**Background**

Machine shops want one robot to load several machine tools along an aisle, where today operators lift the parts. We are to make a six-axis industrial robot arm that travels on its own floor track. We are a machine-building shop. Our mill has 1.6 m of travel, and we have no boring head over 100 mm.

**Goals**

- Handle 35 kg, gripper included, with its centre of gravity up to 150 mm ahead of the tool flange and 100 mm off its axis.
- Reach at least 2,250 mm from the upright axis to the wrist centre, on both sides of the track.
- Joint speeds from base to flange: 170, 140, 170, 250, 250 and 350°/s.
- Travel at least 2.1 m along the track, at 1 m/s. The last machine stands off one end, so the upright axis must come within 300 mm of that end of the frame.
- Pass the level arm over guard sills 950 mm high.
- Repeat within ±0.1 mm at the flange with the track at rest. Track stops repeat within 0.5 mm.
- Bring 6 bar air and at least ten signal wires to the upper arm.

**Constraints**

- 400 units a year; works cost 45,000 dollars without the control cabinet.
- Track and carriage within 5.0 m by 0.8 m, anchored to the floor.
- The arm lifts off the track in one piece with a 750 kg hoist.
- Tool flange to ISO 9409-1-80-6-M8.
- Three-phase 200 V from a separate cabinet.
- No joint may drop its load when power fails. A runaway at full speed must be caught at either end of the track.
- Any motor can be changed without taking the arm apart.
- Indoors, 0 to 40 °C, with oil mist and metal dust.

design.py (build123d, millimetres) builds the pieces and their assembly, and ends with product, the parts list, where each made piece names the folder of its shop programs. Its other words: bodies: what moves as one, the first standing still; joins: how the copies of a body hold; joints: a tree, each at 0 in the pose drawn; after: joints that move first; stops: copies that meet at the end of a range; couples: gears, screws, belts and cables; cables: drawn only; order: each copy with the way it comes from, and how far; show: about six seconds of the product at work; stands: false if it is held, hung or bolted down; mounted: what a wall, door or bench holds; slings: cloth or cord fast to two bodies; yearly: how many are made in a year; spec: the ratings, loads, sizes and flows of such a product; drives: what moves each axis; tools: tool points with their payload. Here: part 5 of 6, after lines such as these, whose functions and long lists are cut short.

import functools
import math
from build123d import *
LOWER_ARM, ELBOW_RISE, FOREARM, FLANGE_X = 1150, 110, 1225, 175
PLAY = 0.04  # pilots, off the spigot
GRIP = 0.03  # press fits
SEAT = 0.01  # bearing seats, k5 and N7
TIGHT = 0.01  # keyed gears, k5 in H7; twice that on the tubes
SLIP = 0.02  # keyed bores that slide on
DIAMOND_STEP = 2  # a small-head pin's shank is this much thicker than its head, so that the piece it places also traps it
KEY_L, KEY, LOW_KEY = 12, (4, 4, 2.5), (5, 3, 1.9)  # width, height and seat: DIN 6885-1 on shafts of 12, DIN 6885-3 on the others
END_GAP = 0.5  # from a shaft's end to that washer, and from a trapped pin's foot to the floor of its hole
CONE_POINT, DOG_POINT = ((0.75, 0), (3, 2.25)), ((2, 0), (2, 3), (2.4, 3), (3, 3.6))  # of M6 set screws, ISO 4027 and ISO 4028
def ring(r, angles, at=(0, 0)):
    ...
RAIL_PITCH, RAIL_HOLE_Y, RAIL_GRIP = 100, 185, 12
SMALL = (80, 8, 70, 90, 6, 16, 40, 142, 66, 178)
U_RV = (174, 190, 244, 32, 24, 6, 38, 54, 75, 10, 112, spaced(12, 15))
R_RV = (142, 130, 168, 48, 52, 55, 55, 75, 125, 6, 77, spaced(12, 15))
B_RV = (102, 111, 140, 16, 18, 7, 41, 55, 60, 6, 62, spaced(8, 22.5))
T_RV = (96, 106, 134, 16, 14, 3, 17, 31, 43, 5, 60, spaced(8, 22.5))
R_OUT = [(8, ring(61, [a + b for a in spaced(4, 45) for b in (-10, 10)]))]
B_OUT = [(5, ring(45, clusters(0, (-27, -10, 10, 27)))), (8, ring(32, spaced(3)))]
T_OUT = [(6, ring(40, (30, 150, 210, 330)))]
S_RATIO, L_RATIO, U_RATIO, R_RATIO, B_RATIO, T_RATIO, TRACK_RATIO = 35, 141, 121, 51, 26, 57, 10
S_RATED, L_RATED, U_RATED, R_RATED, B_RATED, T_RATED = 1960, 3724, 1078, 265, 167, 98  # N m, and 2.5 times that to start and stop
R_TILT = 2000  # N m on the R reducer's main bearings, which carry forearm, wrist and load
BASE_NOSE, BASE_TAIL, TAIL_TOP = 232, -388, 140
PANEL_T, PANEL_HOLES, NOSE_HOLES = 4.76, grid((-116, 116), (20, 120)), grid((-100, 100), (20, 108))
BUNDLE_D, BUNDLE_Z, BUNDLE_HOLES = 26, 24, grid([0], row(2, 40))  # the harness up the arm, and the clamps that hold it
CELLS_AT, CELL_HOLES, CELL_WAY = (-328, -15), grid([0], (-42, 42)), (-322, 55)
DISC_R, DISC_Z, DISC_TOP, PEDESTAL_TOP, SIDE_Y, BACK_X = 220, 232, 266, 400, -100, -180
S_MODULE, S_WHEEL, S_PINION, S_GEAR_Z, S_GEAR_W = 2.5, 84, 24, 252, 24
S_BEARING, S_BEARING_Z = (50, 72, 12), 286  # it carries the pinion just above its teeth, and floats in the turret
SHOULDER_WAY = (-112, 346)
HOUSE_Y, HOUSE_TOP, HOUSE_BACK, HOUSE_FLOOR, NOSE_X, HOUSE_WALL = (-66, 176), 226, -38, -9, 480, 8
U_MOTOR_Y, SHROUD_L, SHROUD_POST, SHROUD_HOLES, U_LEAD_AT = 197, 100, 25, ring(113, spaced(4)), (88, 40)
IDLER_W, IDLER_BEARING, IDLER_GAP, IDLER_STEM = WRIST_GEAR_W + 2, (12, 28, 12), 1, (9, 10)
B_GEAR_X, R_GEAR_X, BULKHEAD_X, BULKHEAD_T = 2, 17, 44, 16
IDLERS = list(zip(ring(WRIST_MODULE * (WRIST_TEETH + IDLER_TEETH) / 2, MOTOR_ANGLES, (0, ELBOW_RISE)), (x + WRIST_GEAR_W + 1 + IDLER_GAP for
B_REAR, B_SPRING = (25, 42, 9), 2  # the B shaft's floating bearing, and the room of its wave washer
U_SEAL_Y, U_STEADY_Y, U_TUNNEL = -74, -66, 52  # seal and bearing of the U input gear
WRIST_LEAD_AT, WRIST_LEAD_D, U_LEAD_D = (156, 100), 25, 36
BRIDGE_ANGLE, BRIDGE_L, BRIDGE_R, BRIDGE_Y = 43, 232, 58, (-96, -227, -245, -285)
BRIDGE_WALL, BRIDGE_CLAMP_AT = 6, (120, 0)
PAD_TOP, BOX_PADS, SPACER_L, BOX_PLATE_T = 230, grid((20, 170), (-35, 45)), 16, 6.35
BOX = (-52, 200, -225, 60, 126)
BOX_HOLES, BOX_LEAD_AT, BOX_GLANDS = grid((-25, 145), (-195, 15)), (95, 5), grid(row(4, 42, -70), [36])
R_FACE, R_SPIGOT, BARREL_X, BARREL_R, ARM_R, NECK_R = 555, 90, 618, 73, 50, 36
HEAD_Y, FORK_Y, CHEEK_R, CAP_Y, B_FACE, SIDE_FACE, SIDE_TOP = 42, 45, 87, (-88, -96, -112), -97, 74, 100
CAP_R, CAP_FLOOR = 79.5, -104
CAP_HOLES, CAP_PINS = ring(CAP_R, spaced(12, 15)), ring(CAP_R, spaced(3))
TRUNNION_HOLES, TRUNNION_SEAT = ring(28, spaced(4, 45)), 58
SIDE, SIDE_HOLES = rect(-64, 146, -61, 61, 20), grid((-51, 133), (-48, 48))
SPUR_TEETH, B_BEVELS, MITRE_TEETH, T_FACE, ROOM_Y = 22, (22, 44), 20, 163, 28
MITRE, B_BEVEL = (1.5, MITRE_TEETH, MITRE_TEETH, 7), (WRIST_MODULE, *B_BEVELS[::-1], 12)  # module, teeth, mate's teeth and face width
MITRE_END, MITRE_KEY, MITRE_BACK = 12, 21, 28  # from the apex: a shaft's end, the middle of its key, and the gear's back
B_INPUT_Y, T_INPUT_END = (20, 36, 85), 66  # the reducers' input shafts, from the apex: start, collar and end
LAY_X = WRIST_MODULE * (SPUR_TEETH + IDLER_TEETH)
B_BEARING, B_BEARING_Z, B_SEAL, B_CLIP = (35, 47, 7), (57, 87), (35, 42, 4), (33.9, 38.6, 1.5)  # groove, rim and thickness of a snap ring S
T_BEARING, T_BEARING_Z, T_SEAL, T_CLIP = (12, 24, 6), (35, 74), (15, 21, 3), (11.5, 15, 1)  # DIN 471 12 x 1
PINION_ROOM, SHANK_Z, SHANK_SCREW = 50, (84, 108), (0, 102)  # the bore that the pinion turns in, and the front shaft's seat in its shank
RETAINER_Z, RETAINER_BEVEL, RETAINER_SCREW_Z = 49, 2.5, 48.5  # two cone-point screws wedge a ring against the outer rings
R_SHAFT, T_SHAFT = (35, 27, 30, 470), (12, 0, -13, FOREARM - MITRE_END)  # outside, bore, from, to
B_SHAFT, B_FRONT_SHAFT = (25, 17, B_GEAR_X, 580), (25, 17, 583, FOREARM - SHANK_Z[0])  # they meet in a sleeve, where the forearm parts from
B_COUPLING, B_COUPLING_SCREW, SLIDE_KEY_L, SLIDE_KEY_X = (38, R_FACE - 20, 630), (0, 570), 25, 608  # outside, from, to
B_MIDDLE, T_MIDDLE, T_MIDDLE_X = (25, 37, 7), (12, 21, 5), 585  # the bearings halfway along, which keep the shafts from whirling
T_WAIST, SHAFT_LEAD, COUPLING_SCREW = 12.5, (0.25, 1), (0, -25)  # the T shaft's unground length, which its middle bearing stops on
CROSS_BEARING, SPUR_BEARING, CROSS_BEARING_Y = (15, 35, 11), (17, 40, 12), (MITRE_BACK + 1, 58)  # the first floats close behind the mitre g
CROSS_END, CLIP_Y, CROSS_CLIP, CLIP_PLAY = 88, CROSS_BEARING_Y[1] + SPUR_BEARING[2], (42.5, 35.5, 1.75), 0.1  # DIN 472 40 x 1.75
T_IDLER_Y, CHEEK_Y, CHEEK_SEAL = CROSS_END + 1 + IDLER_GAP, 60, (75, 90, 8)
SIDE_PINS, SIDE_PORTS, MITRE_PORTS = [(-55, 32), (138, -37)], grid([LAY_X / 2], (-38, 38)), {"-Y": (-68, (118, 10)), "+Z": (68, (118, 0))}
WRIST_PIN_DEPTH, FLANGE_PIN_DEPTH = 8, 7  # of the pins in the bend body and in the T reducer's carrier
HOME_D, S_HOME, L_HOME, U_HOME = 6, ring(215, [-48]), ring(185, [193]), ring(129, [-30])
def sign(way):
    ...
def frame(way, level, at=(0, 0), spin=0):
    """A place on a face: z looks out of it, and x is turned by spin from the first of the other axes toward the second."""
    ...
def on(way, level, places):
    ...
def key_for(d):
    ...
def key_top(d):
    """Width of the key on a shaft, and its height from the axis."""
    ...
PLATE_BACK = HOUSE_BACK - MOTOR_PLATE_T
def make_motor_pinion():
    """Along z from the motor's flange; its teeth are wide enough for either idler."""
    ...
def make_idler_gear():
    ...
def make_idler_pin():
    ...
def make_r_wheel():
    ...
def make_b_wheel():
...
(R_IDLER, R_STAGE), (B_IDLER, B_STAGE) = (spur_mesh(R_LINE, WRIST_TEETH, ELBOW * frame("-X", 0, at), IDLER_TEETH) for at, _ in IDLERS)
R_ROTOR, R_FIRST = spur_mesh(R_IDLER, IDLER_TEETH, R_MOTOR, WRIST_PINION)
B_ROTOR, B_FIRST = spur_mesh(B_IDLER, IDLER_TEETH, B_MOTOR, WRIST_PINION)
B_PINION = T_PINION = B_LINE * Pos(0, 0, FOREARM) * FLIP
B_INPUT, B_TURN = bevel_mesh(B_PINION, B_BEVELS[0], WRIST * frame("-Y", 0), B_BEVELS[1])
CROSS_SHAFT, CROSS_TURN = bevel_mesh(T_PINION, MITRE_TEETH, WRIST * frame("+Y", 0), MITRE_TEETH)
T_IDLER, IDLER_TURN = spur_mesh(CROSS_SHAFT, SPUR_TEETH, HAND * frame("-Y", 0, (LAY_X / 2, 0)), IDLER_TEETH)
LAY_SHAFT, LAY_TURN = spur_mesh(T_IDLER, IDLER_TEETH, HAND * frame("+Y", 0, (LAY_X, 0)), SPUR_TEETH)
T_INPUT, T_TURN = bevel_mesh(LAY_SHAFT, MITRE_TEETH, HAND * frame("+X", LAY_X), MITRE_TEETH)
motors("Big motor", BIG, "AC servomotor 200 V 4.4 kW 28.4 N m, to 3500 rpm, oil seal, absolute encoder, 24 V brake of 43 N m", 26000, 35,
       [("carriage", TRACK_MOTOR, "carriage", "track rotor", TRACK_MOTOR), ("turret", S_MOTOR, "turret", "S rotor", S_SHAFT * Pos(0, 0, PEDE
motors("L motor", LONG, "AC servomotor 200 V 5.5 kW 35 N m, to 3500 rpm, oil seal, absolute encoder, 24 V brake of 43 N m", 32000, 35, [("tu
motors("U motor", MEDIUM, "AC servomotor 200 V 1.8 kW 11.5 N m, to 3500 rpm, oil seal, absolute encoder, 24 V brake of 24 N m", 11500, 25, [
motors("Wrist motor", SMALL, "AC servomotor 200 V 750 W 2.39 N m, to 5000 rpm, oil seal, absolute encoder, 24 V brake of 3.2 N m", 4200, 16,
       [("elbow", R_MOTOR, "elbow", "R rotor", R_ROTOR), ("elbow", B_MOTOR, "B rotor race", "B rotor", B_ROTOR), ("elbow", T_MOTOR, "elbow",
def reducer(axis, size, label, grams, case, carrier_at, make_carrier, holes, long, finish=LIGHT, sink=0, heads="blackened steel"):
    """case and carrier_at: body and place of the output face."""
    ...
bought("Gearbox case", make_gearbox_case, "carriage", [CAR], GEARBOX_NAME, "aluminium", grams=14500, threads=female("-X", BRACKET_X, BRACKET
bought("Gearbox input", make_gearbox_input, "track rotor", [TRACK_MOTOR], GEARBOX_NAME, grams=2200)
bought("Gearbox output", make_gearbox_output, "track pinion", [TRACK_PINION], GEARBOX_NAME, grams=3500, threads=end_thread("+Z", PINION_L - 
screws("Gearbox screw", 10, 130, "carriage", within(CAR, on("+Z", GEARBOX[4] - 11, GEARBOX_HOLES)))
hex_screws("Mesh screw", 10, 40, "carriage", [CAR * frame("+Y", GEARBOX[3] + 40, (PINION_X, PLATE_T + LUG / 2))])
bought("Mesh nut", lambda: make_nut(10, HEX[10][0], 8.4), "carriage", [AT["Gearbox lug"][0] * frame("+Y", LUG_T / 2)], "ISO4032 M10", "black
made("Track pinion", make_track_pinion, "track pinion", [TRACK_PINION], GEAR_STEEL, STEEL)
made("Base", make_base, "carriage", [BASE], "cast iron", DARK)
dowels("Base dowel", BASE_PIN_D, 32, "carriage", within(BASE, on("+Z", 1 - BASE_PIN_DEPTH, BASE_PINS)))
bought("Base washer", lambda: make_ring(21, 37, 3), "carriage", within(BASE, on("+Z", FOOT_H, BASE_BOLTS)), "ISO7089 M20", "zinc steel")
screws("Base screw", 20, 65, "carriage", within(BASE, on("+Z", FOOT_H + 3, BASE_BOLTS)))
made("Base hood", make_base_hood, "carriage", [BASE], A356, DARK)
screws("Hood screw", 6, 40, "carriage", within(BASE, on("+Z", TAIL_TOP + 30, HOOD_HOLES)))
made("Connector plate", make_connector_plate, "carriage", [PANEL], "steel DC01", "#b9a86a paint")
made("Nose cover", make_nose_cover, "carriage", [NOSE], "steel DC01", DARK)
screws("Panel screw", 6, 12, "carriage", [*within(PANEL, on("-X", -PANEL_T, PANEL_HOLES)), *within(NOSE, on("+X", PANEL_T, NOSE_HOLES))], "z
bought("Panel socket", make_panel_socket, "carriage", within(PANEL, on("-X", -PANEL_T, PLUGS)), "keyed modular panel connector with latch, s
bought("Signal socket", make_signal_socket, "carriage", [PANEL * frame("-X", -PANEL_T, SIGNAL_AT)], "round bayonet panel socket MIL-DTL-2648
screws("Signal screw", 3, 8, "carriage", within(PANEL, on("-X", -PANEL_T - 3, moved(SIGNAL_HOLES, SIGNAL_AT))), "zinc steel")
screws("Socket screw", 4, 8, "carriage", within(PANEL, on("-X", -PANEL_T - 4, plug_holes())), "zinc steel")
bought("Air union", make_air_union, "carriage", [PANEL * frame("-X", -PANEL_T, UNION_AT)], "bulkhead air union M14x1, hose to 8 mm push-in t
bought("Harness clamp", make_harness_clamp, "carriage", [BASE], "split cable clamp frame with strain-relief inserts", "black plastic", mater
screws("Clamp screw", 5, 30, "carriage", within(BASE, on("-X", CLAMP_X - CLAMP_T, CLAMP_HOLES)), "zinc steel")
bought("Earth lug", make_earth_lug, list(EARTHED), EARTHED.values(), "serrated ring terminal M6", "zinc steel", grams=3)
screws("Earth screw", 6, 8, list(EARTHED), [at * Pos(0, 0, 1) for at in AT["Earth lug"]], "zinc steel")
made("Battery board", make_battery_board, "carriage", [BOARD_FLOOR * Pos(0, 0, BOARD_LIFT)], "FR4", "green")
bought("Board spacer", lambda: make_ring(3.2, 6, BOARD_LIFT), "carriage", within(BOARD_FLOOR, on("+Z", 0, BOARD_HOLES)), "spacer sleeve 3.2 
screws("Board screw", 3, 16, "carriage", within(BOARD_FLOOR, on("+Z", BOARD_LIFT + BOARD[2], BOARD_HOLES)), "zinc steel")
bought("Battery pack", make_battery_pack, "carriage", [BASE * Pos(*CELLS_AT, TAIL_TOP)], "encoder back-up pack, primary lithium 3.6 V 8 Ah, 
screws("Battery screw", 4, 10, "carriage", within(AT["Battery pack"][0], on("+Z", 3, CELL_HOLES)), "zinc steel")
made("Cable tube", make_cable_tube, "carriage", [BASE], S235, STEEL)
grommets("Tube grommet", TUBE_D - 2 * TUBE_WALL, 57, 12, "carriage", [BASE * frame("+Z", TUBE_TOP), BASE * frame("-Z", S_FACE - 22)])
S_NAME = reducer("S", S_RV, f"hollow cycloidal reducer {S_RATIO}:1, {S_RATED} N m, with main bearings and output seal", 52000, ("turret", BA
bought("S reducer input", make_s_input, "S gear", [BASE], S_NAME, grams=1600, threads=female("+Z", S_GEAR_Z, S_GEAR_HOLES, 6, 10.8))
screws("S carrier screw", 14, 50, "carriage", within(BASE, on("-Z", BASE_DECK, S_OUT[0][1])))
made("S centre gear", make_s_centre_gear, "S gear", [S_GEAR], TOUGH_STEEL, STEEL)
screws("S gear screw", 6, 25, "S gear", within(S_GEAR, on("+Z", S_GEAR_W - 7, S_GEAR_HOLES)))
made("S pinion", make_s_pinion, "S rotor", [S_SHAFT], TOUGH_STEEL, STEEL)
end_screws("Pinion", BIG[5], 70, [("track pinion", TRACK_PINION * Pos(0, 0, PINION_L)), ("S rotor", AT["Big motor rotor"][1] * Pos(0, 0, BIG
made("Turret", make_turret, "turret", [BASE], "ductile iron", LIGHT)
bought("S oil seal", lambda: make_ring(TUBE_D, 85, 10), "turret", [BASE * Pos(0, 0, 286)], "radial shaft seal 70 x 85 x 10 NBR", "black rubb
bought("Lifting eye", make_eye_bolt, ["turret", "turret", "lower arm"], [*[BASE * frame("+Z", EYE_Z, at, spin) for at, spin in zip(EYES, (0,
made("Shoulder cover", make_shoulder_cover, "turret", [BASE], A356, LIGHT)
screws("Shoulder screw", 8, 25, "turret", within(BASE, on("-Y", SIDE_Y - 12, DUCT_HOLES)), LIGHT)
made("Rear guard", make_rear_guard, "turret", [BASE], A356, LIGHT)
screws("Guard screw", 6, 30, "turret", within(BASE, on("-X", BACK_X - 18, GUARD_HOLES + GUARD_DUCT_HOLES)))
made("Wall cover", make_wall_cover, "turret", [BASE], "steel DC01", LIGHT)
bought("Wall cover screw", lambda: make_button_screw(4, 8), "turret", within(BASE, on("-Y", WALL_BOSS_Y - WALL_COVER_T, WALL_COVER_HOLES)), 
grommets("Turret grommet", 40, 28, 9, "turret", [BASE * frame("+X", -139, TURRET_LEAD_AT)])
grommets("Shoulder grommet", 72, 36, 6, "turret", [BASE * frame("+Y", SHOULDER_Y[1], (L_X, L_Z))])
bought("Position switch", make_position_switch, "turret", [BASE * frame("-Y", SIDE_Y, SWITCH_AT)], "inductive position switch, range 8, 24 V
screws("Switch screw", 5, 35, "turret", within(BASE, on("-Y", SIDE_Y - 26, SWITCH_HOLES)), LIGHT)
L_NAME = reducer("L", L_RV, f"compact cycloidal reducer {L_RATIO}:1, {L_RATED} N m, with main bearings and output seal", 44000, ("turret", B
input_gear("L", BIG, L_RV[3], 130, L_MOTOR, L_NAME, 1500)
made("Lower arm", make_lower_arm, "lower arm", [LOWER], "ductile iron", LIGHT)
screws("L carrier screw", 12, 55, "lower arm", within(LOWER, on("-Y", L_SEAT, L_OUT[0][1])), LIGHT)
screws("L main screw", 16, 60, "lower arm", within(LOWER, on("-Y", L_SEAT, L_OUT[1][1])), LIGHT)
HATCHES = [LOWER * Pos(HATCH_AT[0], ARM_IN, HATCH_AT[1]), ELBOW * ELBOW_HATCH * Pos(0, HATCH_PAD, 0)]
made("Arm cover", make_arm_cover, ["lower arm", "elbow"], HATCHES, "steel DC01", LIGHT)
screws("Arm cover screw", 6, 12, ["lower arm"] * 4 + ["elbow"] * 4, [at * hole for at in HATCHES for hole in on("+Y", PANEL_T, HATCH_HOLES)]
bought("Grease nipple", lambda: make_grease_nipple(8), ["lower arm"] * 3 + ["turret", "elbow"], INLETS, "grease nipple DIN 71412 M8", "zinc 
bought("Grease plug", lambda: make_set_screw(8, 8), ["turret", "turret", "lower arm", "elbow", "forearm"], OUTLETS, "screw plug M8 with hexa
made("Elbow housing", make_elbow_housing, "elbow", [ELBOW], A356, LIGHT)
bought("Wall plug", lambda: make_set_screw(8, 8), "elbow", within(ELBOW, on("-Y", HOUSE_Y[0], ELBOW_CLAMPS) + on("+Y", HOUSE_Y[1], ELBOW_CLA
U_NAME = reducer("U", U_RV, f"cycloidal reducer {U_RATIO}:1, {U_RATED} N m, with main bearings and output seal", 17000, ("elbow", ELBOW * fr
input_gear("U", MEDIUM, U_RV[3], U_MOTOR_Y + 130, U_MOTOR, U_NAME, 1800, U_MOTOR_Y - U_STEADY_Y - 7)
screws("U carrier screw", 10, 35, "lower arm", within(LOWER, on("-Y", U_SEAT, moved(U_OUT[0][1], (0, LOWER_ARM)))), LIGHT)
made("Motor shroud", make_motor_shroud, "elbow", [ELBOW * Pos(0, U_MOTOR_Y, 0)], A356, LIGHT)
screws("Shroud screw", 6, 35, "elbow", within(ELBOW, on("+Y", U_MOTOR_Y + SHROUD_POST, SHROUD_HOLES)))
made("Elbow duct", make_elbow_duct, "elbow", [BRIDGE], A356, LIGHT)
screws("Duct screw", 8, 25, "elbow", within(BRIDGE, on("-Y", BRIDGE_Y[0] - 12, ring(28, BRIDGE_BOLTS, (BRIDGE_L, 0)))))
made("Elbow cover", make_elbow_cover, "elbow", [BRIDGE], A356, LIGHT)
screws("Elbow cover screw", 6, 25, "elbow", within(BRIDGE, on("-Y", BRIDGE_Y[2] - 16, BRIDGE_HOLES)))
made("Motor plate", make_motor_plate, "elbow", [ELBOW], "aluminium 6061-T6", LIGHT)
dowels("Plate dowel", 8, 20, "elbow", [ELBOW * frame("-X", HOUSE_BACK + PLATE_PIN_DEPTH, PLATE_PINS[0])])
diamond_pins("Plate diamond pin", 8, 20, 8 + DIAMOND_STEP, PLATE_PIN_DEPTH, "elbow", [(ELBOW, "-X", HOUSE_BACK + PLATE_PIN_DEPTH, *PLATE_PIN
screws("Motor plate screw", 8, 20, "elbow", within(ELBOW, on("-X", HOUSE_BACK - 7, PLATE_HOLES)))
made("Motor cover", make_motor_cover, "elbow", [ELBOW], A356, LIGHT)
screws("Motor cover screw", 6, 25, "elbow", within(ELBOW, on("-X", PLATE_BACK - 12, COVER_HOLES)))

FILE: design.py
made("Spacer", make_spacer, "elbow", within(ELBOW, on("+Z", PAD_TOP, BOX_PADS)), "aluminium 6061-T6", "aluminium")
made("Box plate", make_box_plate, "elbow", [BOX_FLOOR * Pos(0, 0, -BOX_PLATE_T)], "aluminium 5052-H32", "aluminium")
made("Hose bar", make_hose_bar, "elbow", [BOX_FLOOR * Pos(207 + 14, -10, -BOX_PLATE_T)], "aluminium 6061-T6", "aluminium")
screws("Box plate screw", 8, 35, "elbow", within(BOX_FLOOR, on("+Z", 0, BOX_PADS)))
BOX_NAME = "steel junction box 285 x 252 x 126 with clamped lid"
bought("Junction box", make_junction_box, "elbow", [BOX_FLOOR], BOX_NAME, "#dfe1e0 paint", grams=2600)
bought("Box lid", make_box_lid, "elbow", [BOX_FLOOR], BOX_NAME, "#dfe1e0 paint", grams=900)
CLAMPS = [*[Pos(x, BOX[2], BOX[4]) * Rot(90, 0, 0) for x in (15, 138)], *[Pos(x, y, BOX[4]) * Rot(0, 0, a) * Rot(90, 0, 0) for x, a in zip(BOX, (-90, 90)) for y in (-130, -25)]]
bought("Lid clamp", make_lid_clamp, "elbow", within(BOX_FLOOR, CLAMPS), BOX_NAME, "zinc steel", grams=25)
screws("Box screw", 6, 8, "elbow", within(BOX_FLOOR, on("+Z", 2, BOX_HOLES)), "zinc steel")
grommets("Duct grommet", 36, BUNDLE_D + 0.4, 12, ["elbow", "turret"], [BRIDGE * frame("-Y", BRIDGE_Y[0] - 14, (BRIDGE_L, 0)), BASE * frame("-Y", SIDE_Y, SHOULDER_WAY)])
BUNDLE_CLAMPS = [HATCHES[0] * frame("-Y", 0, spin=90), BRIDGE * frame("-Y", BRIDGE_Y[1] - BRIDGE_WALL, BRIDGE_CLAMP_AT), HATCHES[1] * frame("-Y", 0, spin=270)]
bought("Bundle clamp", make_bundle_clamp, ["lower arm", "elbow", "elbow"], BUNDLE_CLAMPS, f"split harness clamp, bore {BUNDLE_D}, with rubber liner and M5 inserts", "black plastic", material="PA6", grams=60, threads=female("-Z", 0, BUNDLE_HOLES, 5, 13))
screws("Bundle screw", 5, 16, ["lower arm"] * 2 + ["elbow"] * 4, [at * hole for at, wall in zip(BUNDLE_CLAMPS, (PANEL_T, BRIDGE_WALL, PANEL_T)) for hole in on("-Z", -wall, BUNDLE_HOLES)], LIGHT)
grommets("Plate grommet", WRIST_LEAD_D, 19.5, 12, "elbow", [ELBOW * frame("-X", PLATE_BACK, WRIST_LEAD_AT)])
grommets("U grommet", U_LEAD_D, 12.4, 12, "elbow", [ELBOW * frame("+Y", U_MOTOR_Y, U_LEAD_AT)])
grommets("Lead grommet", 20, 15, 8, ["carriage", "elbow", "elbow"], [BASE * frame("+Z", TAIL_TOP, CELL_WAY), ELBOW * frame("+Z", HOUSE_TOP, BOX_LEAD_AT), BOX_FLOOR * frame("+Z", 2, BOX_LEAD_AT)])

# Wrist drives
made("Motor pinion", make_motor_pinion, ["R rotor", "B rotor"], [R_ROTOR, B_ROTOR], GEAR_STEEL, STEEL)
end_screws("Motor pinion", SMALL[5], 6.8, [(body, at * Pos(0, 0, SMALL[6] + END_GAP)) for body, at in (("R rotor", R_ROTOR), ("B rotor", B_ROTOR))])
IDLER_PLACES = [at * Pos(0, 0, IDLER_GAP - face) for at, face in ((R_IDLER, IDLERS[0][1]), (B_IDLER, IDLERS[1][1]), (T_IDLER, T_IDLER_Y))]
made("Idler gear", make_idler_gear, ["R idler", "B idler", "T idler"], IDLER_PLACES, GEAR_STEEL, STEEL)
made("Idler pin", make_idler_pin, ["elbow", "elbow", "hand"], IDLER_PLACES, "steel C45", STEEL)
made("R wheel", make_r_wheel, "R shaft", [R_LINE * Pos(0, 0, R_GEAR_X)], GEAR_STEEL, STEEL)
made("B wheel", make_b_wheel, "B shaft", [B_LINE * Pos(0, 0, B_GEAR_X)], GEAR_STEEL, STEEL)
bought("Coupling", make_coupling, "T shaft", [T_LINE], "rigid shaft coupling, keyed bores 16 and 12", grams=115, threads=female("+Y", 13, [COUPLING_SCREW], 5, 5))
bought("Coupling screw", lambda: make_set_screw(5, 5), "T shaft", [T_LINE * frame("+Y", 13, COUPLING_SCREW)], "ISO4026 M5x5", "blackened steel")
made("R shaft", make_r_shaft, "R shaft", [R_LINE], "structural steel S355", STEEL)
made("B shaft", make_b_shaft, "B shaft", [B_LINE], "structural steel S355", STEEL)
made("B coupling", make_b_coupling, "B shaft", [B_LINE], "steel C45", STEEL)
bought("B coupling screw", lambda: make_set_screw(6, 10, DOG_POINT), "B shaft", [B_LINE * frame("+Y", B_SHAFT[0] / 2 + 7, B_COUPLING_SCREW)], "dog-point set screw ISO 4028 M6 x 10", "blackened steel", grams=1.3, threads=male(6, 7))
made("B front shaft", make_b_front_shaft, "B shaft", [B_LINE], "structural steel S355", STEEL)
made("T shaft", make_t_shaft, "T shaft", [T_LINE], TOUGH_STEEL, STEEL)
KEYS = [*[("R shaft", R_LINE, R_SHAFT[0], z) for z in shaft_keys(R_SHAFT)], *[("B shaft", B_LINE, B_SHAFT[0], z) for z in (*shaft_keys(B_SHAFT), shaft_keys(B_FRONT_SHAFT)[1])], *[("T shaft", T_LINE, T_SHAFT[0], z) for z in t_keys()]]
KEYS += [(body, line, d, z) for body, line in (("cross shaft", CROSS_SHAFT), ("lay shaft", LAY_SHAFT)) for d, z in ((12, MITRE_KEY), (15, 80))]
for name, size, label in (("Key", KEY, "parallel key DIN 6885-1 4 x 4 x 12"), ("Low key", LOW_KEY, "parallel key DIN 6885-3 5 x 3 x 12")):
    bought(name, lambda size=size: make_key(size), *zip(*[(body, line * Pos(d / 2 - size[2], 0, z)) for body, line, d, z in KEYS if key_for(d) == size]), label, grams=1.3)
bought("Slide key", lambda: make_key(LOW_KEY, SLIDE_KEY_L), "B shaft", [B_LINE * Pos(B_SHAFT[0] / 2 - LOW_KEY[2], 0, SLIDE_KEY_X)], f"parallel key DIN 6885-3 5 x 3 x {SLIDE_KEY_L}", grams=2.8)


def bearings(name, label, sizes, fitted, **more):
    """fitted: body of the inner ring, body of the outer ring, place."""
    inner, outer, places = zip(*fitted)
    bought(f"{name} inner", lambda: bearing_rings(*sizes)[0], inner, places, label, **more)
    bought(f"{name} outer", lambda: bearing_rings(*sizes)[1], outer, places, label, **more)


def ball_bearings(name, label, sizes, fitted, grams):
    """fitted: bodies of the inner ring, the balls and the outer ring, and the place."""
    *bodies, places = zip(*fitted)
    for k, part in enumerate(("inner", "balls", "outer")):
        bought(f"{name} {part}", lambda k=k: ball_bearing(*sizes)[k], bodies[k], places, label, grams=grams[k])


def seal(name, shaft, bore, width, body, at, grams):
    bought(name, lambda: make_ring(shaft, bore + GRIP, width), body, [at], f"radial shaft seal {shaft} x {bore} x {width} NBR", "black rubber", grams=grams)


def circlip(name, sizes, body, places, label, grams):
    bought(name, lambda: make_circlip(*sizes), body, places, label, "blackened steel", material="spring steel", grams=grams, flexible=True)


ball_bearings("S bearing", "deep-groove ball bearing 6910-2RS", (S_BEARING[0] - SEAT, *S_BEARING[1:]), [("S rotor", "S rotor", "turret", S_SHAFT * Pos(0, 0, S_BEARING_Z - S_GEAR_Z))], (45, 27, 60))
seal("U oil seal", U_RV[3], 47, 7, "elbow", ELBOW * frame("+Y", U_SEAL_Y), 12)
ball_bearings("U bearing", "deep-groove ball bearing 6807-2RS", (35 - SEAT, 47, 7), [("U rotor", "U rotor", "elbow", ELBOW * frame("+Y", U_STEADY_Y))], (10, 5, 14))
ball_bearings("Idler bearing", "double-row ball bearing 3001-2RS", IDLER_BEARING, zip(("elbow", "elbow", "hand"), ("R idler", "B idler race", "T idler"), ("R idler", "B idler", "T idler"), IDLER_PLACES), (9, 7, 15))
bearings("R bearing", "deep-groove ball bearing 6807-2RS", (35 - SEAT, 47, 7), [("R shaft", "elbow", R_LINE * Pos(0, 0, BULKHEAD_X))], grams=14)
# The B shaft lies in the R shaft on two bearings that a wave washer presses apart. The front shaft slides in the coupling as the aluminium arm grows, and draws out of it with the forearm
ball_bearings("B rear bearing", "deep-groove ball bearing 6905-2RS", (B_REAR[0] - SEAT, *B_REAR[1:]), [("B shaft", "B shaft", "R shaft", B_LINE * Pos(0, 0, R_GEAR_X))], (13, 8, 21))
bought("Wave washer", lambda: make_wave_washer(34, 41, B_SPRING + 0.2), "R shaft", [R_LINE * Pos(0, 0, R_GEAR_X + B_REAR[2] - 0.1)], "bearing preload wave washer 34 x 41 x 0.4, free height 4, 90 N at 2", "blackened steel",
       material="spring steel", grams=1.3, flexible=True)
ball_bearings("B middle bearing", "deep-groove ball bearing 6805-2RS", (B_MIDDLE[0] + SEAT, *B_MIDDLE[1:]), [("B shaft", "B shaft", "R shaft", B_LINE * Pos(0, 0, B_COUPLING[1] - B_MIDDLE[2]))], (7, 4, 11))
# The cartridge slides into the forearm by hand. Its outer rings are clamped between a shoulder and the retainer, its inner rings lie between the pinion's collar and a snap ring
ball_bearings("B front bearing", "deep-groove ball bearing 6807-2RS", (B_BEARING[0] - SEAT, *B_BEARING[1:]), [("B shaft", "B shaft", "forearm", B_PINION * Pos(0, 0, z)) for z in B_BEARING_Z], (10, 5, 14))
made("Bearing sleeve", make_bearing_sleeve, "forearm", [B_PINION], "steel C45", STEEL)
made("Retainer", make_retainer, "forearm", [B_PINION], "steel C45", STEEL)
RETAINER_TIP = (PINION_ROOM - PLAY) / 2 - RETAINER_BEVEL + RETAINER_SCREW_Z + CONE_POINT[0][0] - RETAINER_Z
bought("Retainer screw", lambda: make_set_screw(6, 12, CONE_POINT), "forearm", [WRIST * frame(way + "Z", sign(way) * (RETAINER_TIP + 12), (-RETAINER_SCREW_Z, 0)) for way in "+-"], "cone-point set screw ISO 4027 M6 x 12", LIGHT, grams=1.6, threads=male(6, 9.75))
circlip("B snap ring", B_CLIP, "B shaft", [B_PINION * Pos(0, 0, B_BEARING_Z[1] + B_BEARING[2])], "external snap ring SW 35", 3)
seal("B oil seal", *B_SEAL, "forearm", B_PINION * Pos(0, 0, B_BEARING_Z[0] + B_BEARING[2] + 2), 4)
seal("T oil seal", *T_SEAL, "B shaft", T_PINION * Pos(0, 0, T_BEARING_Z[0] + T_BEARING[2] + 1), 1)
seal("Cheek seal", *CHEEK_SEAL, "hand", HAND * frame("-Y", CHEEK_Y - 1), 28)
# The T shaft's end screw clamps mitre gear, spacers and both inner rings against its circlip; the front outer ring is pressed against a shoulder in the B pinion and locates it, and the rear one floats. The middle bearing lifts the shaft's whirling speed to 6300 rpm, against 3325
ball_bearings("T front bearing", "deep-groove ball bearing 6901-2RS", (T_BEARING[0] + SEAT, *T_BEARING[1:]), [("T shaft", "T shaft race", "B shaft", T_PINION * Pos(0, 0, z)) for z in T_BEARING_Z], (3.5, 2, 5.5))
ball_bearings("T middle bearing", "deep-groove ball bearing 6801-2RS", (T_MIDDLE[0] - SEAT, T_MIDDLE[1] - SEAT, T_MIDDLE[2]), [("T shaft", "T shaft race", "B shaft", T_LINE * Pos(0, 0, T_MIDDLE_X))], (2, 1, 3))
T_SPACER_L = (T_BEARING_Z[1] - T_BEARING_Z[0] - T_BEARING[2]) / 2
bought("T spacer", lambda: make_ring(T_SHAFT[0] + SLIP, T_SEAL[0], T_SPACER_L), "T shaft", [T_PINION * Pos(0, 0, T_BEARING_Z[1] - k * T_SPACER_L) for k in (1, 2)], f"hardened inner ring IR 12 x 15 x {T_SPACER_L:g}", grams=8)
circlip("T circlip", (*T_CLIP, 3), "T shaft", [T_PINION * Pos(0, 0, T_BEARING_Z[1] + T_BEARING[2])], "external circlip DIN 471 12 x 1", 0.5)
bought("Mitre spacer", lambda: make_ring(T_SHAFT[0] + PLAY, 15, T_BEARING_Z[0] - MITRE_BACK), "T shaft", [T_PINION * Pos(0, 0, MITRE_BACK)], "ground spacer ring 12 x 15 x 7", grams=3.5)  # it sets the mesh of the first mitre pair
for name, label, sizes, z in zip(("Cross bearing", "Spur bearing"), ("BEARING 6202", "BEARING 6203"), (CROSS_BEARING, SPUR_BEARING), CROSS_BEARING_Y):
    bearings(name, label, sizes, [("cross shaft", "forearm", CROSS_SHAFT * Pos(0, 0, z)), ("lay shaft", "hand", LAY_SHAFT * Pos(0, 0, z))])
bearings("Cheek bearing", "deep-groove ball bearing 6814-2RS", (70, 90, 10), [("forearm", "hand", WRIST * frame("+Y", CHEEK_Y))], grams=67)
R_NAME = reducer("R", R_RV, f"sealed hollow cycloidal reducer {R_RATIO}:1, {R_RATED} N m, with taper-roller main bearings for {R_TILT} N m of tilt", 9000, ("elbow", FORE * frame("+X", R_FACE)), ("forearm", FORE * frame("+X", R_FACE)), make_r_carrier, R_OUT, 35)
bought("R reducer input", make_r_input, "R shaft", [R_LINE], R_NAME, grams=600)

# Forearm and wrist
made("Forearm", make_forearm, "forearm", [FORE], A356, LIGHT)
screws("Forearm screw", 8, 75, "forearm", within(FORE, on("+X", BARREL_X, R_OUT[0][1])))
bought("Sealing cap", make_sealing_cap, "forearm", [WRIST * frame("+X", 53)], "end cap seal EC 52 x 7 NBR", "black rubber", grams=20)
bought("B bevel pinion", make_b_pinion, "B shaft", [B_PINION], "lapped bevel pinion with ground hollow shank, module 2, 22 teeth", grams=340, threads=female("+Y", B_BEARING[0] / 2, [SHANK_SCREW], 5, 5))
bought("Shank screw", lambda: make_set_screw(5, 5), "B shaft", [B_PINION * frame("+Y", B_SHAFT[0] / 2 + 5, SHANK_SCREW)], "ISO4026 M5x5", "blackened steel")
bought("B bevel wheel", lambda: make_bevel(*B_BEVEL, 30, B_INPUT_Y[1], 12 - TIGHT, key_top(12)), "B input", [B_INPUT], "lapped bevel wheel, module 2, 44 teeth", grams=340)
MITRES = {"T shaft": T_PINION, "cross shaft": CROSS_SHAFT, "lay shaft": LAY_SHAFT, "T input": T_INPUT}
bought("Mitre gear", lambda: make_bevel(*MITRE, 24, MITRE_BACK, 12 - TIGHT, key_top(12), MITRE_KEY - KEY_L / 2 - 0.5), MITRES.keys(), MITRES.values(), "lapped mitre gear, module 1.5, 20 teeth, keyway blind under the teeth", grams=50)
end_screws("Bevel", 12, 2.5, [(body, at * Pos(0, 0, bevel_front(*sizes)) * FLIP) for body, at, sizes in [*[(*mitre, MITRE) for mitre in MITRES.items()], ("B input", B_INPUT, B_BEVEL)]])
made("Trunnion", make_trunnion, "forearm", [WRIST * frame("+Y", 0)], "steel C45", STEEL)
screws("Trunnion screw", 5, 25, "forearm", within(WRIST, on("+Y", TRUNNION_SEAT, TRUNNION_HOLES)))
made("Cross shaft", make_cross_shaft, ["cross shaft", "lay shaft"], [CROSS_SHAFT, LAY_SHAFT], TOUGH_STEEL, STEEL)

made("T spur", make_t_spur, ["cross shaft", "lay shaft"], [at * Pos(0, 0, CROSS_END) * FLIP for at in AT["Cross shaft"]], GEAR_STEEL, STEEL)
bought("Spur washer", lambda: make_ring(6.4, 18, 1.6), ["cross shaft", "lay shaft"], [at * Pos(0, 0, CROSS_END) for at in AT["Cross shaft"]], "large washer ISO 7093, 6.4 x 18 x 1.6", "zinc steel", grams=3)
bought("Spur screw", lambda: make_button_screw(6, 12), ["cross shaft", "lay shaft"], [at * Pos(0, 0, 1.6) for at in AT["Spur washer"]], "ISO7380 M6x12", "blackened steel")
circlip("Circlip", (*CROSS_CLIP, 5.8), ["forearm", "hand"], [WRIST * frame("+Y", CLIP_Y), HAND * frame("+Y", CLIP_Y, (LAY_X, 0))], "internal circlip DIN 472 40 x 1.75", 4.7)
made("Bend body", make_bend_body, "hand", [HAND], A356, LIGHT)
B_NAME = reducer("B", B_RV, f"cycloidal reducer {B_RATIO}:1, {B_RATED} N m, with main bearings and output seal", 4300, ("forearm", WRIST * frame("-Y", B_FACE)), ("hand", HAND * frame("-Y", B_FACE)), make_b_carrier, B_OUT, 25, STEEL)
bought("B reducer input", lambda: make_wrist_input(*B_INPUT_Y), "B input", [B_INPUT], B_NAME, grams=90, threads=end_thread("-Z", B_INPUT_Y[0], 12))
made("Bend cap", make_bend_cap, "hand", [HAND * frame("-Y", 0)], "aluminium 6061-T6", LIGHT)
dowels("Cap dowel", HOME_D, 14, "hand", [HAND * frame("-Y", CAP_Y[0] + WRIST_PIN_DEPTH, CAP_PINS[0])])
screws("Cap ring screw", 6, 20, "hand", within(HAND, on("-Y", CAP_Y[1], CAP_HOLES)), LIGHT)
screws("B carrier screw", 5, 16, "hand", within(HAND, on("-Y", CAP_FLOOR, B_OUT[0][1])), LIGHT)
screws("B main screw", 8, 16, "hand", within(HAND, on("-Y", CAP_FLOOR, B_OUT[1][1])), LIGHT)
bought("Wrist nipple", lambda: make_grease_nipple(6), "hand", [HAND * frame("-Y", CAP_Y[2])], "grease nipple DIN 71412 M6", "zinc steel", grams=4, threads=male(6, 7))
made("Side cover", make_side_cover, "hand", [HAND], A356, LIGHT)
screws("Side cover screw", 5, 25, "hand", within(HAND, on("+Y", SIDE_TOP - 10, SIDE_HOLES)), LIGHT)
dowels("Side dowel", 6, 16, "hand", [HAND * frame("+Y", SIDE_FACE - WRIST_PIN_DEPTH, SIDE_PINS[1])])
# Cap and side cover are each placed by a round dowel and clocked by a diamond pin, which takes up 0.06 either way in the distance of the two holes
diamond_pins("Diamond pin", HOME_D, 14, HOME_D + DIAMOND_STEP, WRIST_PIN_DEPTH, "hand", [(HAND, "-Y", CAP_Y[0] + WRIST_PIN_DEPTH, CAP_PINS[2], CAP_PINS[0]), (HAND, "+Y", SIDE_FACE - WRIST_PIN_DEPTH, *SIDE_PINS)], 3.9)
bought("Side plug", lambda: make_set_screw(6, 6), "hand", within(HAND, on("+Y", SIDE_TOP, SIDE_PORTS)), "screw plug M6 with hexagon socket", LIGHT, grams=1, threads=male(6, 6))
bought("Mitre plug", lambda: make_set_screw(8, 8), "hand", [HAND * frame(way, *port) for way, port in MITRE_PORTS.items()], "screw plug M8 with hexagon socket", LIGHT, grams=2, threads=male(8, 8))
T_NAME = reducer("T", T_RV, f"sealed cycloidal reducer {T_RATIO}:1, {T_RATED} N m, with main bearings", 2600, ("hand", HAND * frame("+X", T_FACE)), ("flange", HAND * frame("+X", T_FACE)), make_t_carrier, T_OUT, 25, STEEL)
bought("T reducer input", lambda: make_wrist_input(MITRE_END, MITRE_BACK, T_INPUT_END), "T input", [T_INPUT], T_NAME, grams=70, threads=end_thread("-Z", MITRE_END, 12))
made("Tool flange", make_tool_flange, "flange", [HAND * frame("+X", 0)], "steel C45", "brass")
screws("Flange screw", 6, 12, "flange", within(HAND, on("+X", FLANGE_X - 6.5, T_OUT[0][1])))
# The carrier's spigot centres the flange, and a diamond pin clocks it
diamond_pins("Flange dowel", 8, 16, 8, FLANGE_PIN_DEPTH, "flange", [(HAND, "+X", T_FACE - FLANGE_PIN_DEPTH, ring(40, [270])[0], (0, 0))], 4.9)


def placed(name):
    return [at * SHAPES[name]() for at in AT[name]]


if __name__ == "__main__":
    assembly = Compound(children=[
        *placed("Beam"),  # Beam
        *placed("Middle beam"),  # Middle beam
        *placed("Fork tube"),  # Fork tube
        *placed("Cross member"),  # Cross member
        *placed("Tray"),  # Tray
        *placed("Tray end"),  # Tray end
        *placed("Foot"),  # Foot
        *placed("Foot gusset"),  # Foot gusset
        *placed("Levelling screw"),  # Levelling screw
        *placed("Levelling nut"),  # Levelling nut
        *placed("Rear rail pad"),  # Rear rail pad
        *placed("Rail pad"),  # Rail pad
        *placed("Front rail pad"),  # Front rail pad
        *placed("Rail"),  # Rail
        *placed("Rack"),  # Rack
        *placed("Rail screw"),  # Rail screw
        *placed("Rack screw"),  # Rack screw
        *placed("Stop block"),  # Stop block
        *placed("Stop screw"),  # Stop screw
        *placed("Stop dowel"),  # Stop dowel
        *placed("Buffer"),  # Buffer
        *placed("Buffer screw"),  # Buffer screw
        *placed("Overtravel flag"),  # Overtravel flag
        *placed("Flag screw"),  # Flag screw
        *placed("Cable chain"),  # Cable chain
        *placed("Chain screw"),  # Chain screw
        *placed("Track connector"),  # Track connector
        *placed("Connector screw"),  # Connector screw
        *placed("Carriage plate"),  # Carriage plate
        *placed("Carriage skirt"),  # Carriage skirt
        *placed("Carriage rib"),  # Carriage rib
        *placed("Rib pad"),  # Rib pad
        *placed("Leg pad"),  # Leg pad
        *placed("Pad bolt"),  # Pad bolt
        *placed("Gearbox lug"),  # Gearbox lug
        *placed("Striker"),  # Striker
        *placed("Riser leg"),  # Riser leg
        *placed("Riser tie"),  # Riser tie
        *placed("Riser gusset"),  # Riser gusset
        *placed("Riser nose"),  # Riser nose
        *placed("Riser deck"),  # Riser deck
        *placed("Riser plate"),  # Riser plate
        *placed("Chain post"),  # Chain post
        *placed("Chain plate"),  # Chain plate
        *placed("Roller block"),  # Roller block
        *placed("Block screw"),  # Block screw
        *placed("Block dowel"),  # Block dowel
        *placed("Block nipple"),  # Block nipple
        *placed("Track roller"),  # Track roller
        *placed("Eccentric roller"),  # Eccentric roller
        *placed("Roller nut"),  # Roller nut
        *placed("Guide roller"),  # Guide roller
        *placed("Guide nut"),  # Guide nut
        *placed("Overtravel sensor"),  # Overtravel sensor
        *placed("Sensor nut"),  # Sensor nut
        *placed("Motor bracket"),  # Motor bracket
        *placed("Bracket screw"),  # Bracket screw
        *placed("Air unit"),  # Air unit
        *placed("Air knob"),  # Air knob
        *placed("Air screw"),  # Air screw
        *placed("Big motor stator"),  # Big motor stator
        *placed("Big motor rotor"),  # Big motor rotor
        *placed("Big motor bearing"),  # Big motor bearing
        *placed("Big motor brake"),  # Big motor brake
        *placed("Big motor encoder"),  # Big motor encoder
        *placed("Big motor screw"),  # Big motor screw
        *placed("L motor stator"),  # L motor stator
        *placed("L motor rotor"),  # L motor rotor
        *placed("L motor bearing"),  # L motor bearing
        *placed("L motor brake"),  # L motor brake
        *placed("L motor encoder"),  # L motor encoder
        *placed("L motor screw"),  # L motor screw
        *placed("U motor stator"),  # U motor stator
        *placed("U motor rotor"),  # U motor rotor
        *placed("U motor bearing"),  # U motor bearing
        *placed("U motor brake"),  # U motor brake
        *placed("U motor encoder"),  # U motor encoder
        *placed("U motor screw"),  # U motor screw
        *placed("Wrist motor stator"),  # Wrist motor stator
        *placed("Wrist motor rotor"),  # Wrist motor rotor
        *placed("Wrist motor bearing"),  # Wrist motor bearing
        *placed("Wrist motor brake"),  # Wrist motor brake
        *placed("Wrist motor encoder"),  # Wrist motor encoder
        *placed("Wrist motor screw"),  # Wrist motor screw
        *placed("Gearbox case"),  # Gearbox case
        *placed("Gearbox input"),  # Gearbox input
        *placed("Gearbox output"),  # Gearbox output
        *placed("Gearbox screw"),  # Gearbox screw
        *placed("Mesh screw"),  # Mesh screw
        *placed("Mesh nut"),  # Mesh nut
        *placed("Track pinion"),  # Track pinion
        *placed("Base"),  # Base
        *placed("Base dowel"),  # Base dowel
        *placed("Base washer"),  # Base washer
        *placed("Base screw"),  # Base screw
        *placed("Base hood"),  # Base hood
        *placed("Hood screw"),  # Hood screw
        *placed("Connector plate"),  # Connector plate
        *placed("Nose cover"),  # Nose cover
        *placed("Panel screw"),  # Panel screw
        *placed("Panel socket"),  # Panel socket
        *placed("Signal socket"),  # Signal socket
        *placed("Signal screw"),  # Signal screw
        *placed("Socket screw"),  # Socket screw
        *placed("Air union"),  # Air union
        *placed("Harness clamp"),  # Harness clamp
        *placed("Clamp screw"),  # Clamp screw
        *placed("Earth lug"),  # Earth lug
        *placed("Earth screw"),  # Earth screw
        *placed("Battery board"),  # Battery board
        *placed("Board spacer"),  # Board spacer
        *placed("Board screw"),  # Board screw
        *placed("Battery pack"),  # Battery pack
        *placed("Battery screw"),  # Battery screw
        *placed("Cable tube"),  # Cable tube
        *placed("Tube grommet"),  # Tube grommet
        *placed("S reducer case"),  # S reducer case
        *placed("S main bearing"),  # S main bearing
        *placed("S reducer carrier"),  # S reducer carrier
        *placed("S case screw"),  # S case screw
        *placed("S reducer input"),  # S reducer input
        *placed("S carrier screw"),  # S carrier screw
        *placed("S centre gear"),  # S centre gear
        *placed("S gear screw"),  # S gear screw
        *placed("S pinion"),  # S pinion
        *placed("Pinion washer"),  # Pinion washer
        *placed("Pinion screw"),  # Pinion screw
        *placed("Turret"),  # Turret
        *placed("S oil seal"),  # S oil seal
        *placed("Lifting eye"),  # Lifting eye
        *placed("Shoulder cover"),  # Shoulder cover
        *placed("Shoulder screw"),  # Shoulder screw
        *placed("Rear guard"),  # Rear guard
        *placed("Guard screw"),  # Guard screw
        *placed("Wall cover"),  # Wall cover
        *placed("Wall cover screw"),  # Wall cover screw
        *placed("Turret grommet"),  # Turret grommet
        *placed("Shoulder grommet"),  # Shoulder grommet
        *placed("Position switch"),  # Position switch
        *placed("Switch screw"),  # Switch screw
        *placed("L reducer case"),  # L reducer case
        *placed("L main bearing"),  # L main bearing
        *placed("L reducer carrier"),  # L reducer carrier
        *placed("L case screw"),  # L case screw
        *placed("L input gear"),  # L input gear
        *placed("L gear screw"),  # L gear screw
        *placed("Lower arm"),  # Lower arm
        *placed("L carrier screw"),  # L carrier screw
        *placed("L main screw"),  # L main screw
        *placed("Arm cover"),  # Arm cover
        *placed("Arm cover screw"),  # Arm cover screw
        *placed("Grease nipple"),  # Grease nipple
        *placed("Grease plug"),  # Grease plug
        *placed("Elbow housing"),  # Elbow housing
        *placed("Wall plug"),  # Wall plug
        *placed("U reducer case"),  # U reducer case
        *placed("U main bearing"),  # U main bearing
        *placed("U reducer carrier"),  # U reducer carrier
        *placed("U case screw"),  # U case screw
        *placed("U input gear"),  # U input gear
        *placed("U gear screw"),  # U gear screw
        *placed("U carrier screw"),  # U carrier screw
        *placed("Motor shroud"),  # Motor shroud
        *placed("Shroud screw"),  # Shroud screw
        *placed("Elbow duct"),  # Elbow duct
        *placed("Duct screw"),  # Duct screw
        *placed("Elbow cover"),  # Elbow cover
        *placed("Elbow cover screw"),  # Elbow cover screw
        *placed("Motor plate"),  # Motor plate
        *placed("Plate dowel"),  # Plate dowel
        *placed("Plate diamond pin"),  # Plate diamond pin
        *placed("Motor plate screw"),  # Motor plate screw
        *placed("Motor cover"),  # Motor cover
        *placed("Motor cover screw"),  # Motor cover screw
        *placed("Spacer"),  # Spacer
        *placed("Box plate"),  # Box plate
        *placed("Hose bar"),  # Hose bar
        *placed("Box plate screw"),  # Box plate screw
        *placed("Junction box"),  # Junction box
        *placed("Box lid"),  # Box lid
        *placed("Lid clamp"),  # Lid clamp
        *placed("Box screw"),  # Box screw
        *placed("Duct grommet"),  # Duct grommet
        *placed("Bundle clamp"),  # Bundle clamp
        *placed("Bundle screw"),  # Bundle screw
        *placed("Plate grommet"),  # Plate grommet
        *placed("U grommet"),  # U grommet
        *placed("Lead grommet"),  # Lead grommet
        *placed("Motor pinion"),  # Motor pinion
        *placed("Motor pinion washer"),  # Motor pinion washer
        *placed("Motor pinion screw"),  # Motor pinion screw
        *placed("Idler gear"),  # Idler gear
        *placed("Idler pin"),  # Idler pin
        *placed("R wheel"),  # R wheel
        *placed("B wheel"),  # B wheel
        *placed("Coupling"),  # Coupling
        *placed("Coupling screw"),  # Coupling screw
        *placed("R shaft"),  # R shaft
        *placed("B shaft"),  # B shaft
        *placed("B coupling"),  # B coupling
        *placed("B coupling screw"),  # B coupling screw
        *placed("B front shaft"),  # B front shaft
        *placed("T shaft"),  # T shaft
        *placed("Key"),  # Key
        *placed("Low key"),  # Low key
        *placed("Slide key"),  # Slide key
        *placed("S bearing inner"),  # S bearing inner
        *placed("S bearing balls"),  # S bearing balls
        *placed("S bearing outer"),  # S bearing outer
        *placed("U oil seal"),  # U oil seal
        *placed("U bearing inner"),  # U bearing inner
        *placed("U bearing balls"),  # U bearing balls
        *placed("U bearing outer"),  # U bearing outer
        *placed("Idler bearing inner"),  # Idler bearing inner
        *placed("Idler bearing balls"),  # Idler bearing balls
        *placed("Idler bearing outer"),  # Idler bearing outer
        *placed("R bearing inner"),  # R bearing inner
        *placed("R bearing outer"),  # R bearing outer
        *placed("B rear bearing inner"),  # B rear bearing inner
        *placed("B rear bearing balls"),  # B rear bearing balls
        *placed("B rear bearing outer"),  # B rear bearing outer
        *placed("Wave washer"),  # Wave washer
        *placed("B middle bearing inner"),  # B middle bearing inner
        *placed("B middle bearing balls"),  # B middle bearing balls
        *placed("B middle bearing outer"),  # B middle bearing outer
        *placed("B front bearing inner"),  # B front bearing inner
        *placed("B front bearing balls"),  # B front bearing balls
        *placed("B front bearing outer"),  # B front bearing outer
        *placed("Bearing sleeve"),  # Bearing sleeve
        *placed("Retainer"),  # Retainer
        *placed("Retainer screw"),  # Retainer screw
        *placed("B snap ring"),  # B snap ring
        *placed("B oil seal"),  # B oil seal
        *placed("T oil seal"),  # T oil seal
        *placed("Cheek seal"),  # Cheek seal
        *placed("T front bearing inner"),  # T front bearing inner
        *placed("T front bearing balls"),  # T front bearing balls
        *placed("T front bearing outer"),  # T front bearing outer
        *placed("T middle bearing inner"),  # T middle bearing inner
        *placed("T middle bearing balls"),  # T middle bearing balls
        *placed("T middle bearing outer"),  # T middle bearing outer
        *placed("T spacer"),  # T spacer
        *placed("T circlip"),  # T circlip
        *placed("Mitre spacer"),  # Mitre spacer
        *placed("Cross bearing inner"),  # Cross bearing inner
        *placed("Cross bearing outer"),  # Cross bearing outer
        *placed("Spur bearing inner"),  # Spur bearing inner
        *placed("Spur bearing outer"),  # Spur bearing outer
        *placed("Cheek bearing inner"),  # Cheek bearing inner
        *placed("Cheek bearing outer"),  # Cheek bearing outer
        *placed("R reducer case"),  # R reducer case
        *placed("R main bearing"),  # R main bearing
        *placed("R reducer carrier"),  # R reducer carrier
        *placed("R case screw"),  # R case screw
        *placed("R reducer input"),  # R reducer input
        *placed("Forearm"),  # Forearm
        *placed("Forearm screw"),  # Forearm screw
        *placed("Sealing cap"),  # Sealing cap
        *placed("B bevel pinion"),  # B bevel pinion
        *placed("Shank screw"),  # Shank screw
        *placed("B bevel wheel"),  # B bevel wheel
        *placed("Mitre gear"),  # Mitre gear
        *placed("Bevel washer"),  # Bevel washer
        *placed("Bevel screw"),  # Bevel screw
        *placed("Trunnion"),  # Trunnion
        *placed("Trunnion screw"),  # Trunnion screw
        *placed("Cross shaft"),  # Cross shaft
        *placed("T spur"),  # T spur
        *placed("Spur washer"),  # Spur washer
        *placed("Spur screw"),  # Spur screw
        *placed("Circlip"),  # Circlip
        *placed("Bend body"),  # Bend body
        *placed("B reducer case"),  # B reducer case
        *placed("B main bearing"),  # B main bearing
        *placed("B reducer carrier"),  # B reducer carrier
        *placed("B case screw"),  # B case screw
        *placed("B reducer input"),  # B reducer input
        *placed("Bend cap"),  # Bend cap
        *placed("Cap dowel"),  # Cap dowel
        *placed("Cap ring screw"),  # Cap ring screw
        *placed("B carrier screw"),  # B carrier screw
        *placed("B main screw"),  # B main screw
        *placed("Wrist nipple"),  # Wrist nipple
        *placed("Side cover"),  # Side cover
        *placed("Side cover screw"),  # Side cover screw
        *placed("Side dowel"),  # Side dowel
        *placed("Diamond pin"),  # Diamond pin
        *placed("Side plug"),  # Side plug
        *placed("Mitre plug"),  # Mitre plug
        *placed("T reducer case"),  # T reducer case
        *placed("T main bearing"),  # T main bearing
        *placed("T reducer carrier"),  # T reducer carrier
        *placed("T case screw"),  # T case screw
        *placed("T reducer input"),  # T reducer input
        *placed("Tool flange"),  # Tool flange
        *placed("Flange screw"),  # Flange screw
        *placed("Flange dowel"),  # Flange dowel
    ])

# Order of assembly
X, Y, Z = (1, 0, 0), (0, 1, 0), (0, 0, 1)


def copies(names):
    return [copy for name in ([names] if isinstance(names, str) else names) for copy in (every(name) if name in AT else [name])]


def place(copy):
    name, number = copy.rsplit("-", 1)
    return AT[name][int(number) - 1]


def put(names, link=None, way=Z, travel=0):
    """Pieces that come in from a way of a link; a negative travel brings them from the other side."""
    return [{"put": copies(names), **({"from": list(way_of(link, way) * math.copysign(1, travel)), "travel": abs(travel)} if travel else {})}]


def each(names, link, way, travel):
    return [step for copy in copies(names) for step in put(copy, link, way, travel)]


def driven(names, travel=0):
    """Screws and the like, each along its own axis; those that point the same way share a step."""
    alike = {}
    for copy in copies(names):
        alike.setdefault(tuple(round(v, 4) for v in way_of(place(copy))), []).append(copy)
    return [step for group in alike.values() for step in put(group, place(group[0]), Z, travel or int(PIECES[group[0].rsplit("-", 1)[0]]["bought"].rsplit("x", 1)[1]) + 10)]


def tucked(names, travel, centre):
    """Screws under an overhang: brought in from the side, away from the centre, and then driven."""
    return [{"put": [copy], "path": [list(axis * travel), list((out - axis * out.dot(axis)).normalized() * 400)]} for copy in copies(names) for axis, out in [(way_of(place(copy)), place(copy).position - centre.position)]]


def group(name, members, link, way, travel):
    return [{"group": name, "steps": members}, *put("@" + name, link, way, travel)]


def motor(name, k):
    return [f"{name} {part}-{k}" for part in ("stator", "rotor", "bearing", "brake", "encoder")]


def motor_screws(name, k):
    return driven(every(f"{name} screw")[4 * k - 4:4 * k])


def unit(axis, *more):
    return [f"{axis} reducer case", f"{axis} main bearing", f"{axis} reducer carrier", *more]


def bearing(name, k=1):
    return [f"{name} {part}-{k}" for part in ("inner", "balls", "outer") if f"{name} {part}" in AT]


def keyed(key):
    return put(key, place(key), X, 10)


def end_screw(name, k):
    return [*driven(f"{name} washer-{k}", 90), *driven(f"{name} screw-{k}", 110)]


def idler(k):
    line = IDLER_PLACES[k - 1]
    steps = [*put(f"Idler gear-{k}"), *put(bearing("Idler bearing", k), line, Z, -20), *put(f"Idler pin-{k}", line, Z, 30)]
    return group(f"idler {k}", steps, line, Z, 100)


def wrist_motor(k, *fitted):
    return [*group(f"wrist motor {k}", [*put(motor("Wrist motor", k)), *fitted], FORE, X, -100), *motor_screws("Wrist motor", k)]


def roller_block(k):
    rollers = [f"{name} roller-{k}" for name in ("Guide", "Track", "Eccentric")]
    return group(f"roller block {k}", [*put(f"Roller block-{k}"), *driven(rollers, 120), *driven([f"Guide nut-{k}", f"Roller nut-{k}", f"Roller nut-{k + 4}"], 60)], CAR, Z, -150)


def hatch(k, clamp):
    steps = [*put(f"Arm cover-{k}"), *put(f"Bundle clamp-{clamp}", HATCHES[k - 1], Y, -20), *driven(every("Bundle screw")[2 * clamp - 2:2 * clamp])]
    return [*group(f"hatch {k}", steps, HATCHES[k - 1], Y, 60), *driven(every("Arm cover screw")[4 * k - 4:4 * k])]


def cross_shaft(k):
    line = AT["Cross shaft"][k - 1]
    shaft = [*put(f"Cross shaft-{k}"), *put(bearing("Cross bearing", k), line, Z, -50), *put(bearing("Spur bearing", k), line, Z, 50), *keyed(f"Key-{k + 2}"), *put(f"Mitre gear-{k + 1}", line, Z, -30), *end_screw("Bevel", k + 1)]
    return [*group(f"cross shaft {k}", shaft, line, Z, 100), *put(f"Circlip-{k}", line, Z, 30), *keyed(f"Low key-{k + 5}"), *put(f"T spur-{k}", line, Z, 30), *put(f"Spur washer-{k}", line, Z, 10), *driven(f"Spur screw-{k}")]


def cartridge():
    """Each seal and ring is pressed home while it can be reached, by the ring that grips; the T shaft's keyseat passes clear of the seal, which runs on a spacer."""
    return [
        *put("B bevel pinion"), *put("T oil seal", FORE, X, 30), *put(bearing("T front bearing", 1), FORE, X, 30), *put("Retainer", FORE, X, -70), *put(bearing("B front bearing", 1), FORE, X, -70),
        *group("bearing sleeve", [*put("Bearing sleeve"), *put("B oil seal", FORE, X, 20)], FORE, X, -60), *put(bearing("B front bearing", 2), FORE, X, -40), *put("B snap ring", FORE, X, -30),
        *group("T shaft", [*put("T shaft"), *put("T circlip", FORE, X, 80), *put(bearing("T front bearing", 2), FORE, X, 80), *each("T spacer", FORE, X, 80)], FORE, X, -110),
        *put("Mitre spacer", FORE, X, 40), *keyed("Key-2"), *put("Mitre gear-1", FORE, X, 30), *end_screw("Bevel", 1),
        *group("B front shaft", [*put("B front shaft"), *keyed("Low key-5"), *keyed("Slide key-1")], FORE, X, -1170), *driven("Shank screw"), *put(bearing("T middle bearing"), FORE, X, -620), *keyed("Key-1")]


ORDER = [
    *put("Middle beam-1"), *put("Fork tube", TRACK, Y, 500), *put("Middle beam-2", TRACK, Y, 120), *each("Beam", TRACK, Z, 250), *put("Cross member", TRACK, Z, 200), *each(["Tray", "Tray end"], TRACK, Z, 60),
    *put("Foot", TRACK, Z, -40), *put("Foot gusset", TRACK, Z, 250), *each(["Rail pad", "Rear rail pad", "Front rail pad"], TRACK, Z, 40), *driven("Levelling nut", 250), *driven("Levelling screw", 250),
    *each("Rail", TRACK, Z, 40), *driven("Rail screw"), *put("Rack", TRACK, Z, 40), *driven("Rack screw"), *put("Overtravel flag", TRACK, Z, 60), *driven("Flag screw", 70),
    *group("carriage", [
        *put("Carriage plate"), *put(["Carriage skirt", "Striker"], CAR, Z, -120), *put("Riser leg", CAR, Z, 50), *each("Riser tie", CAR, Z, 100), *put("Carriage rib-1", CAR, Y, 620), *put("Carriage rib-2", CAR, Y, 620), *put(["Rib pad", "Leg pad", "Gearbox lug"], CAR, Z, 100), *driven("Pad bolt"),
        *put("Riser plate", CAR, Z, 50), *put("Riser deck", CAR, Z, 50), *put("Riser gusset", CAR, X, 550), *put("Riser nose", CAR, X, 50), *put("Chain post", CAR, Z, 50), *put("Chain plate", CAR, Z, 30),
        *driven("Block dowel", 60), *[step for k in (1, 2, 3, 4) for step in roller_block(k)], *driven("Block screw"), *driven("Block nipple", 20)], TRACK, X, 2400),
    *put("Stop block", TRACK, Z, 60), *driven("Stop dowel"), *driven("Stop screw"), *driven("Buffer", 170), *tucked("Buffer screw", 130, TRACK * Pos(0, RAIL_HOLE_Y, 0)),
    *driven("Overtravel sensor", 100), *driven("Sensor nut", 30),
    {"group": "track gearbox", "steps": [*put(["Gearbox case", "Gearbox input", "Gearbox output"]), *put("Track pinion", CAR, Z, -60), *end_screw("Pinion", 1)]}, {"put": ["@track gearbox"], "path": [[0, 0, 152], [0, -500, 0]]},
    *driven("Mesh nut", 20), *driven("Mesh screw"), *driven("Gearbox screw"),
    *put("Motor bracket", CAR, X, -40), *driven("Bracket screw"), *put(motor("Big motor", 1), CAR, X, -100), *motor_screws("Big motor", 1),
    {"put": every("Cable chain"), "in_place": "threaded"}, *tucked("Chain screw", 150, Pos(-1200, -3000, 0)), *put("Track connector", TRACK, Z, 20), *driven("Connector screw"), *put(["Air unit", "Air knob"], CAR, Y, -100), *driven("Air screw"),
    *driven("Base dowel"), *group("swivel", [
        *put("Turret"), *put("S oil seal", BASE, Z, -80),
        *group("S reducer", [*put(unit("S", "S reducer input")), *put("S centre gear", BASE, Z, 30), *driven("S gear screw")], BASE, Z, -70), *driven("S case screw", 130),
        *group("base", [*put("Base"), *put("Cable tube", BASE, Z, 50), *driven("Tube grommet", 130)], BASE, Z, -200), *driven("S carrier screw", 170)], BASE, Z, 60),
    *tucked("Base washer", 20, BASE), *tucked("Base screw", 75, BASE),
    *put("Harness clamp", BASE, X, -220), *driven("Clamp screw", 220), *put("Connector plate", BASE, X, -20), *driven(["Panel socket", "Signal socket"], 30), *driven("Socket screw", 40), *driven("Signal screw", 30), *driven("Air union", 30), *put("Nose cover", BASE, X, 20), *driven("Panel screw"),
    *put("Board spacer", BASE, Z, 20), *put("Battery board", BASE, Z, 20), *driven("Board screw"), *put("Battery pack", BASE, Z, 30), *driven("Battery screw"),
    *driven("Lead grommet-1", 20), *driven(every("Earth lug")[:3], 20), *driven(every("Earth screw")[:3]), *put("Base hood", BASE, Z, 90), *driven("Hood screw", 100),
    *group("S motor", [*put(motor("Big motor", 2)), *group("S pinion", [*put("S pinion"), *put(bearing("S bearing"), BASE, Z, 130)], BASE, Z, -90), *end_screw("Pinion", 2)], BASE, Z, 480), *motor_screws("Big motor", 2),
    *put(unit("L"), BASE, Y, -130), *driven("L case screw", 90), *group("L motor", [*put(motor("L motor", 1)), *put("L input gear", BASE, Y, -90), *driven("L gear screw")], BASE, Y, 200), *motor_screws("L motor", 1),
    *driven(every("Lifting eye")[:2], 40), *put("Position switch", BASE, Y, -140), *driven("Switch screw"), *driven(["Turret grommet", "Duct grommet-2"], 20), *put("Wall cover", BASE, Y, -20), *driven("Wall cover screw"),
    *driven(["Grease nipple-4", "Grease plug-1", "Grease plug-2"], 30),
    *put("Lower arm", BASE, Y, -40), *driven("L carrier screw", 170), *driven("L main screw", 170), *driven([*every("Grease nipple")[:3], "Grease plug-3"], 120), *driven("Lifting eye-3", 40),
    *hatch(1, 1),
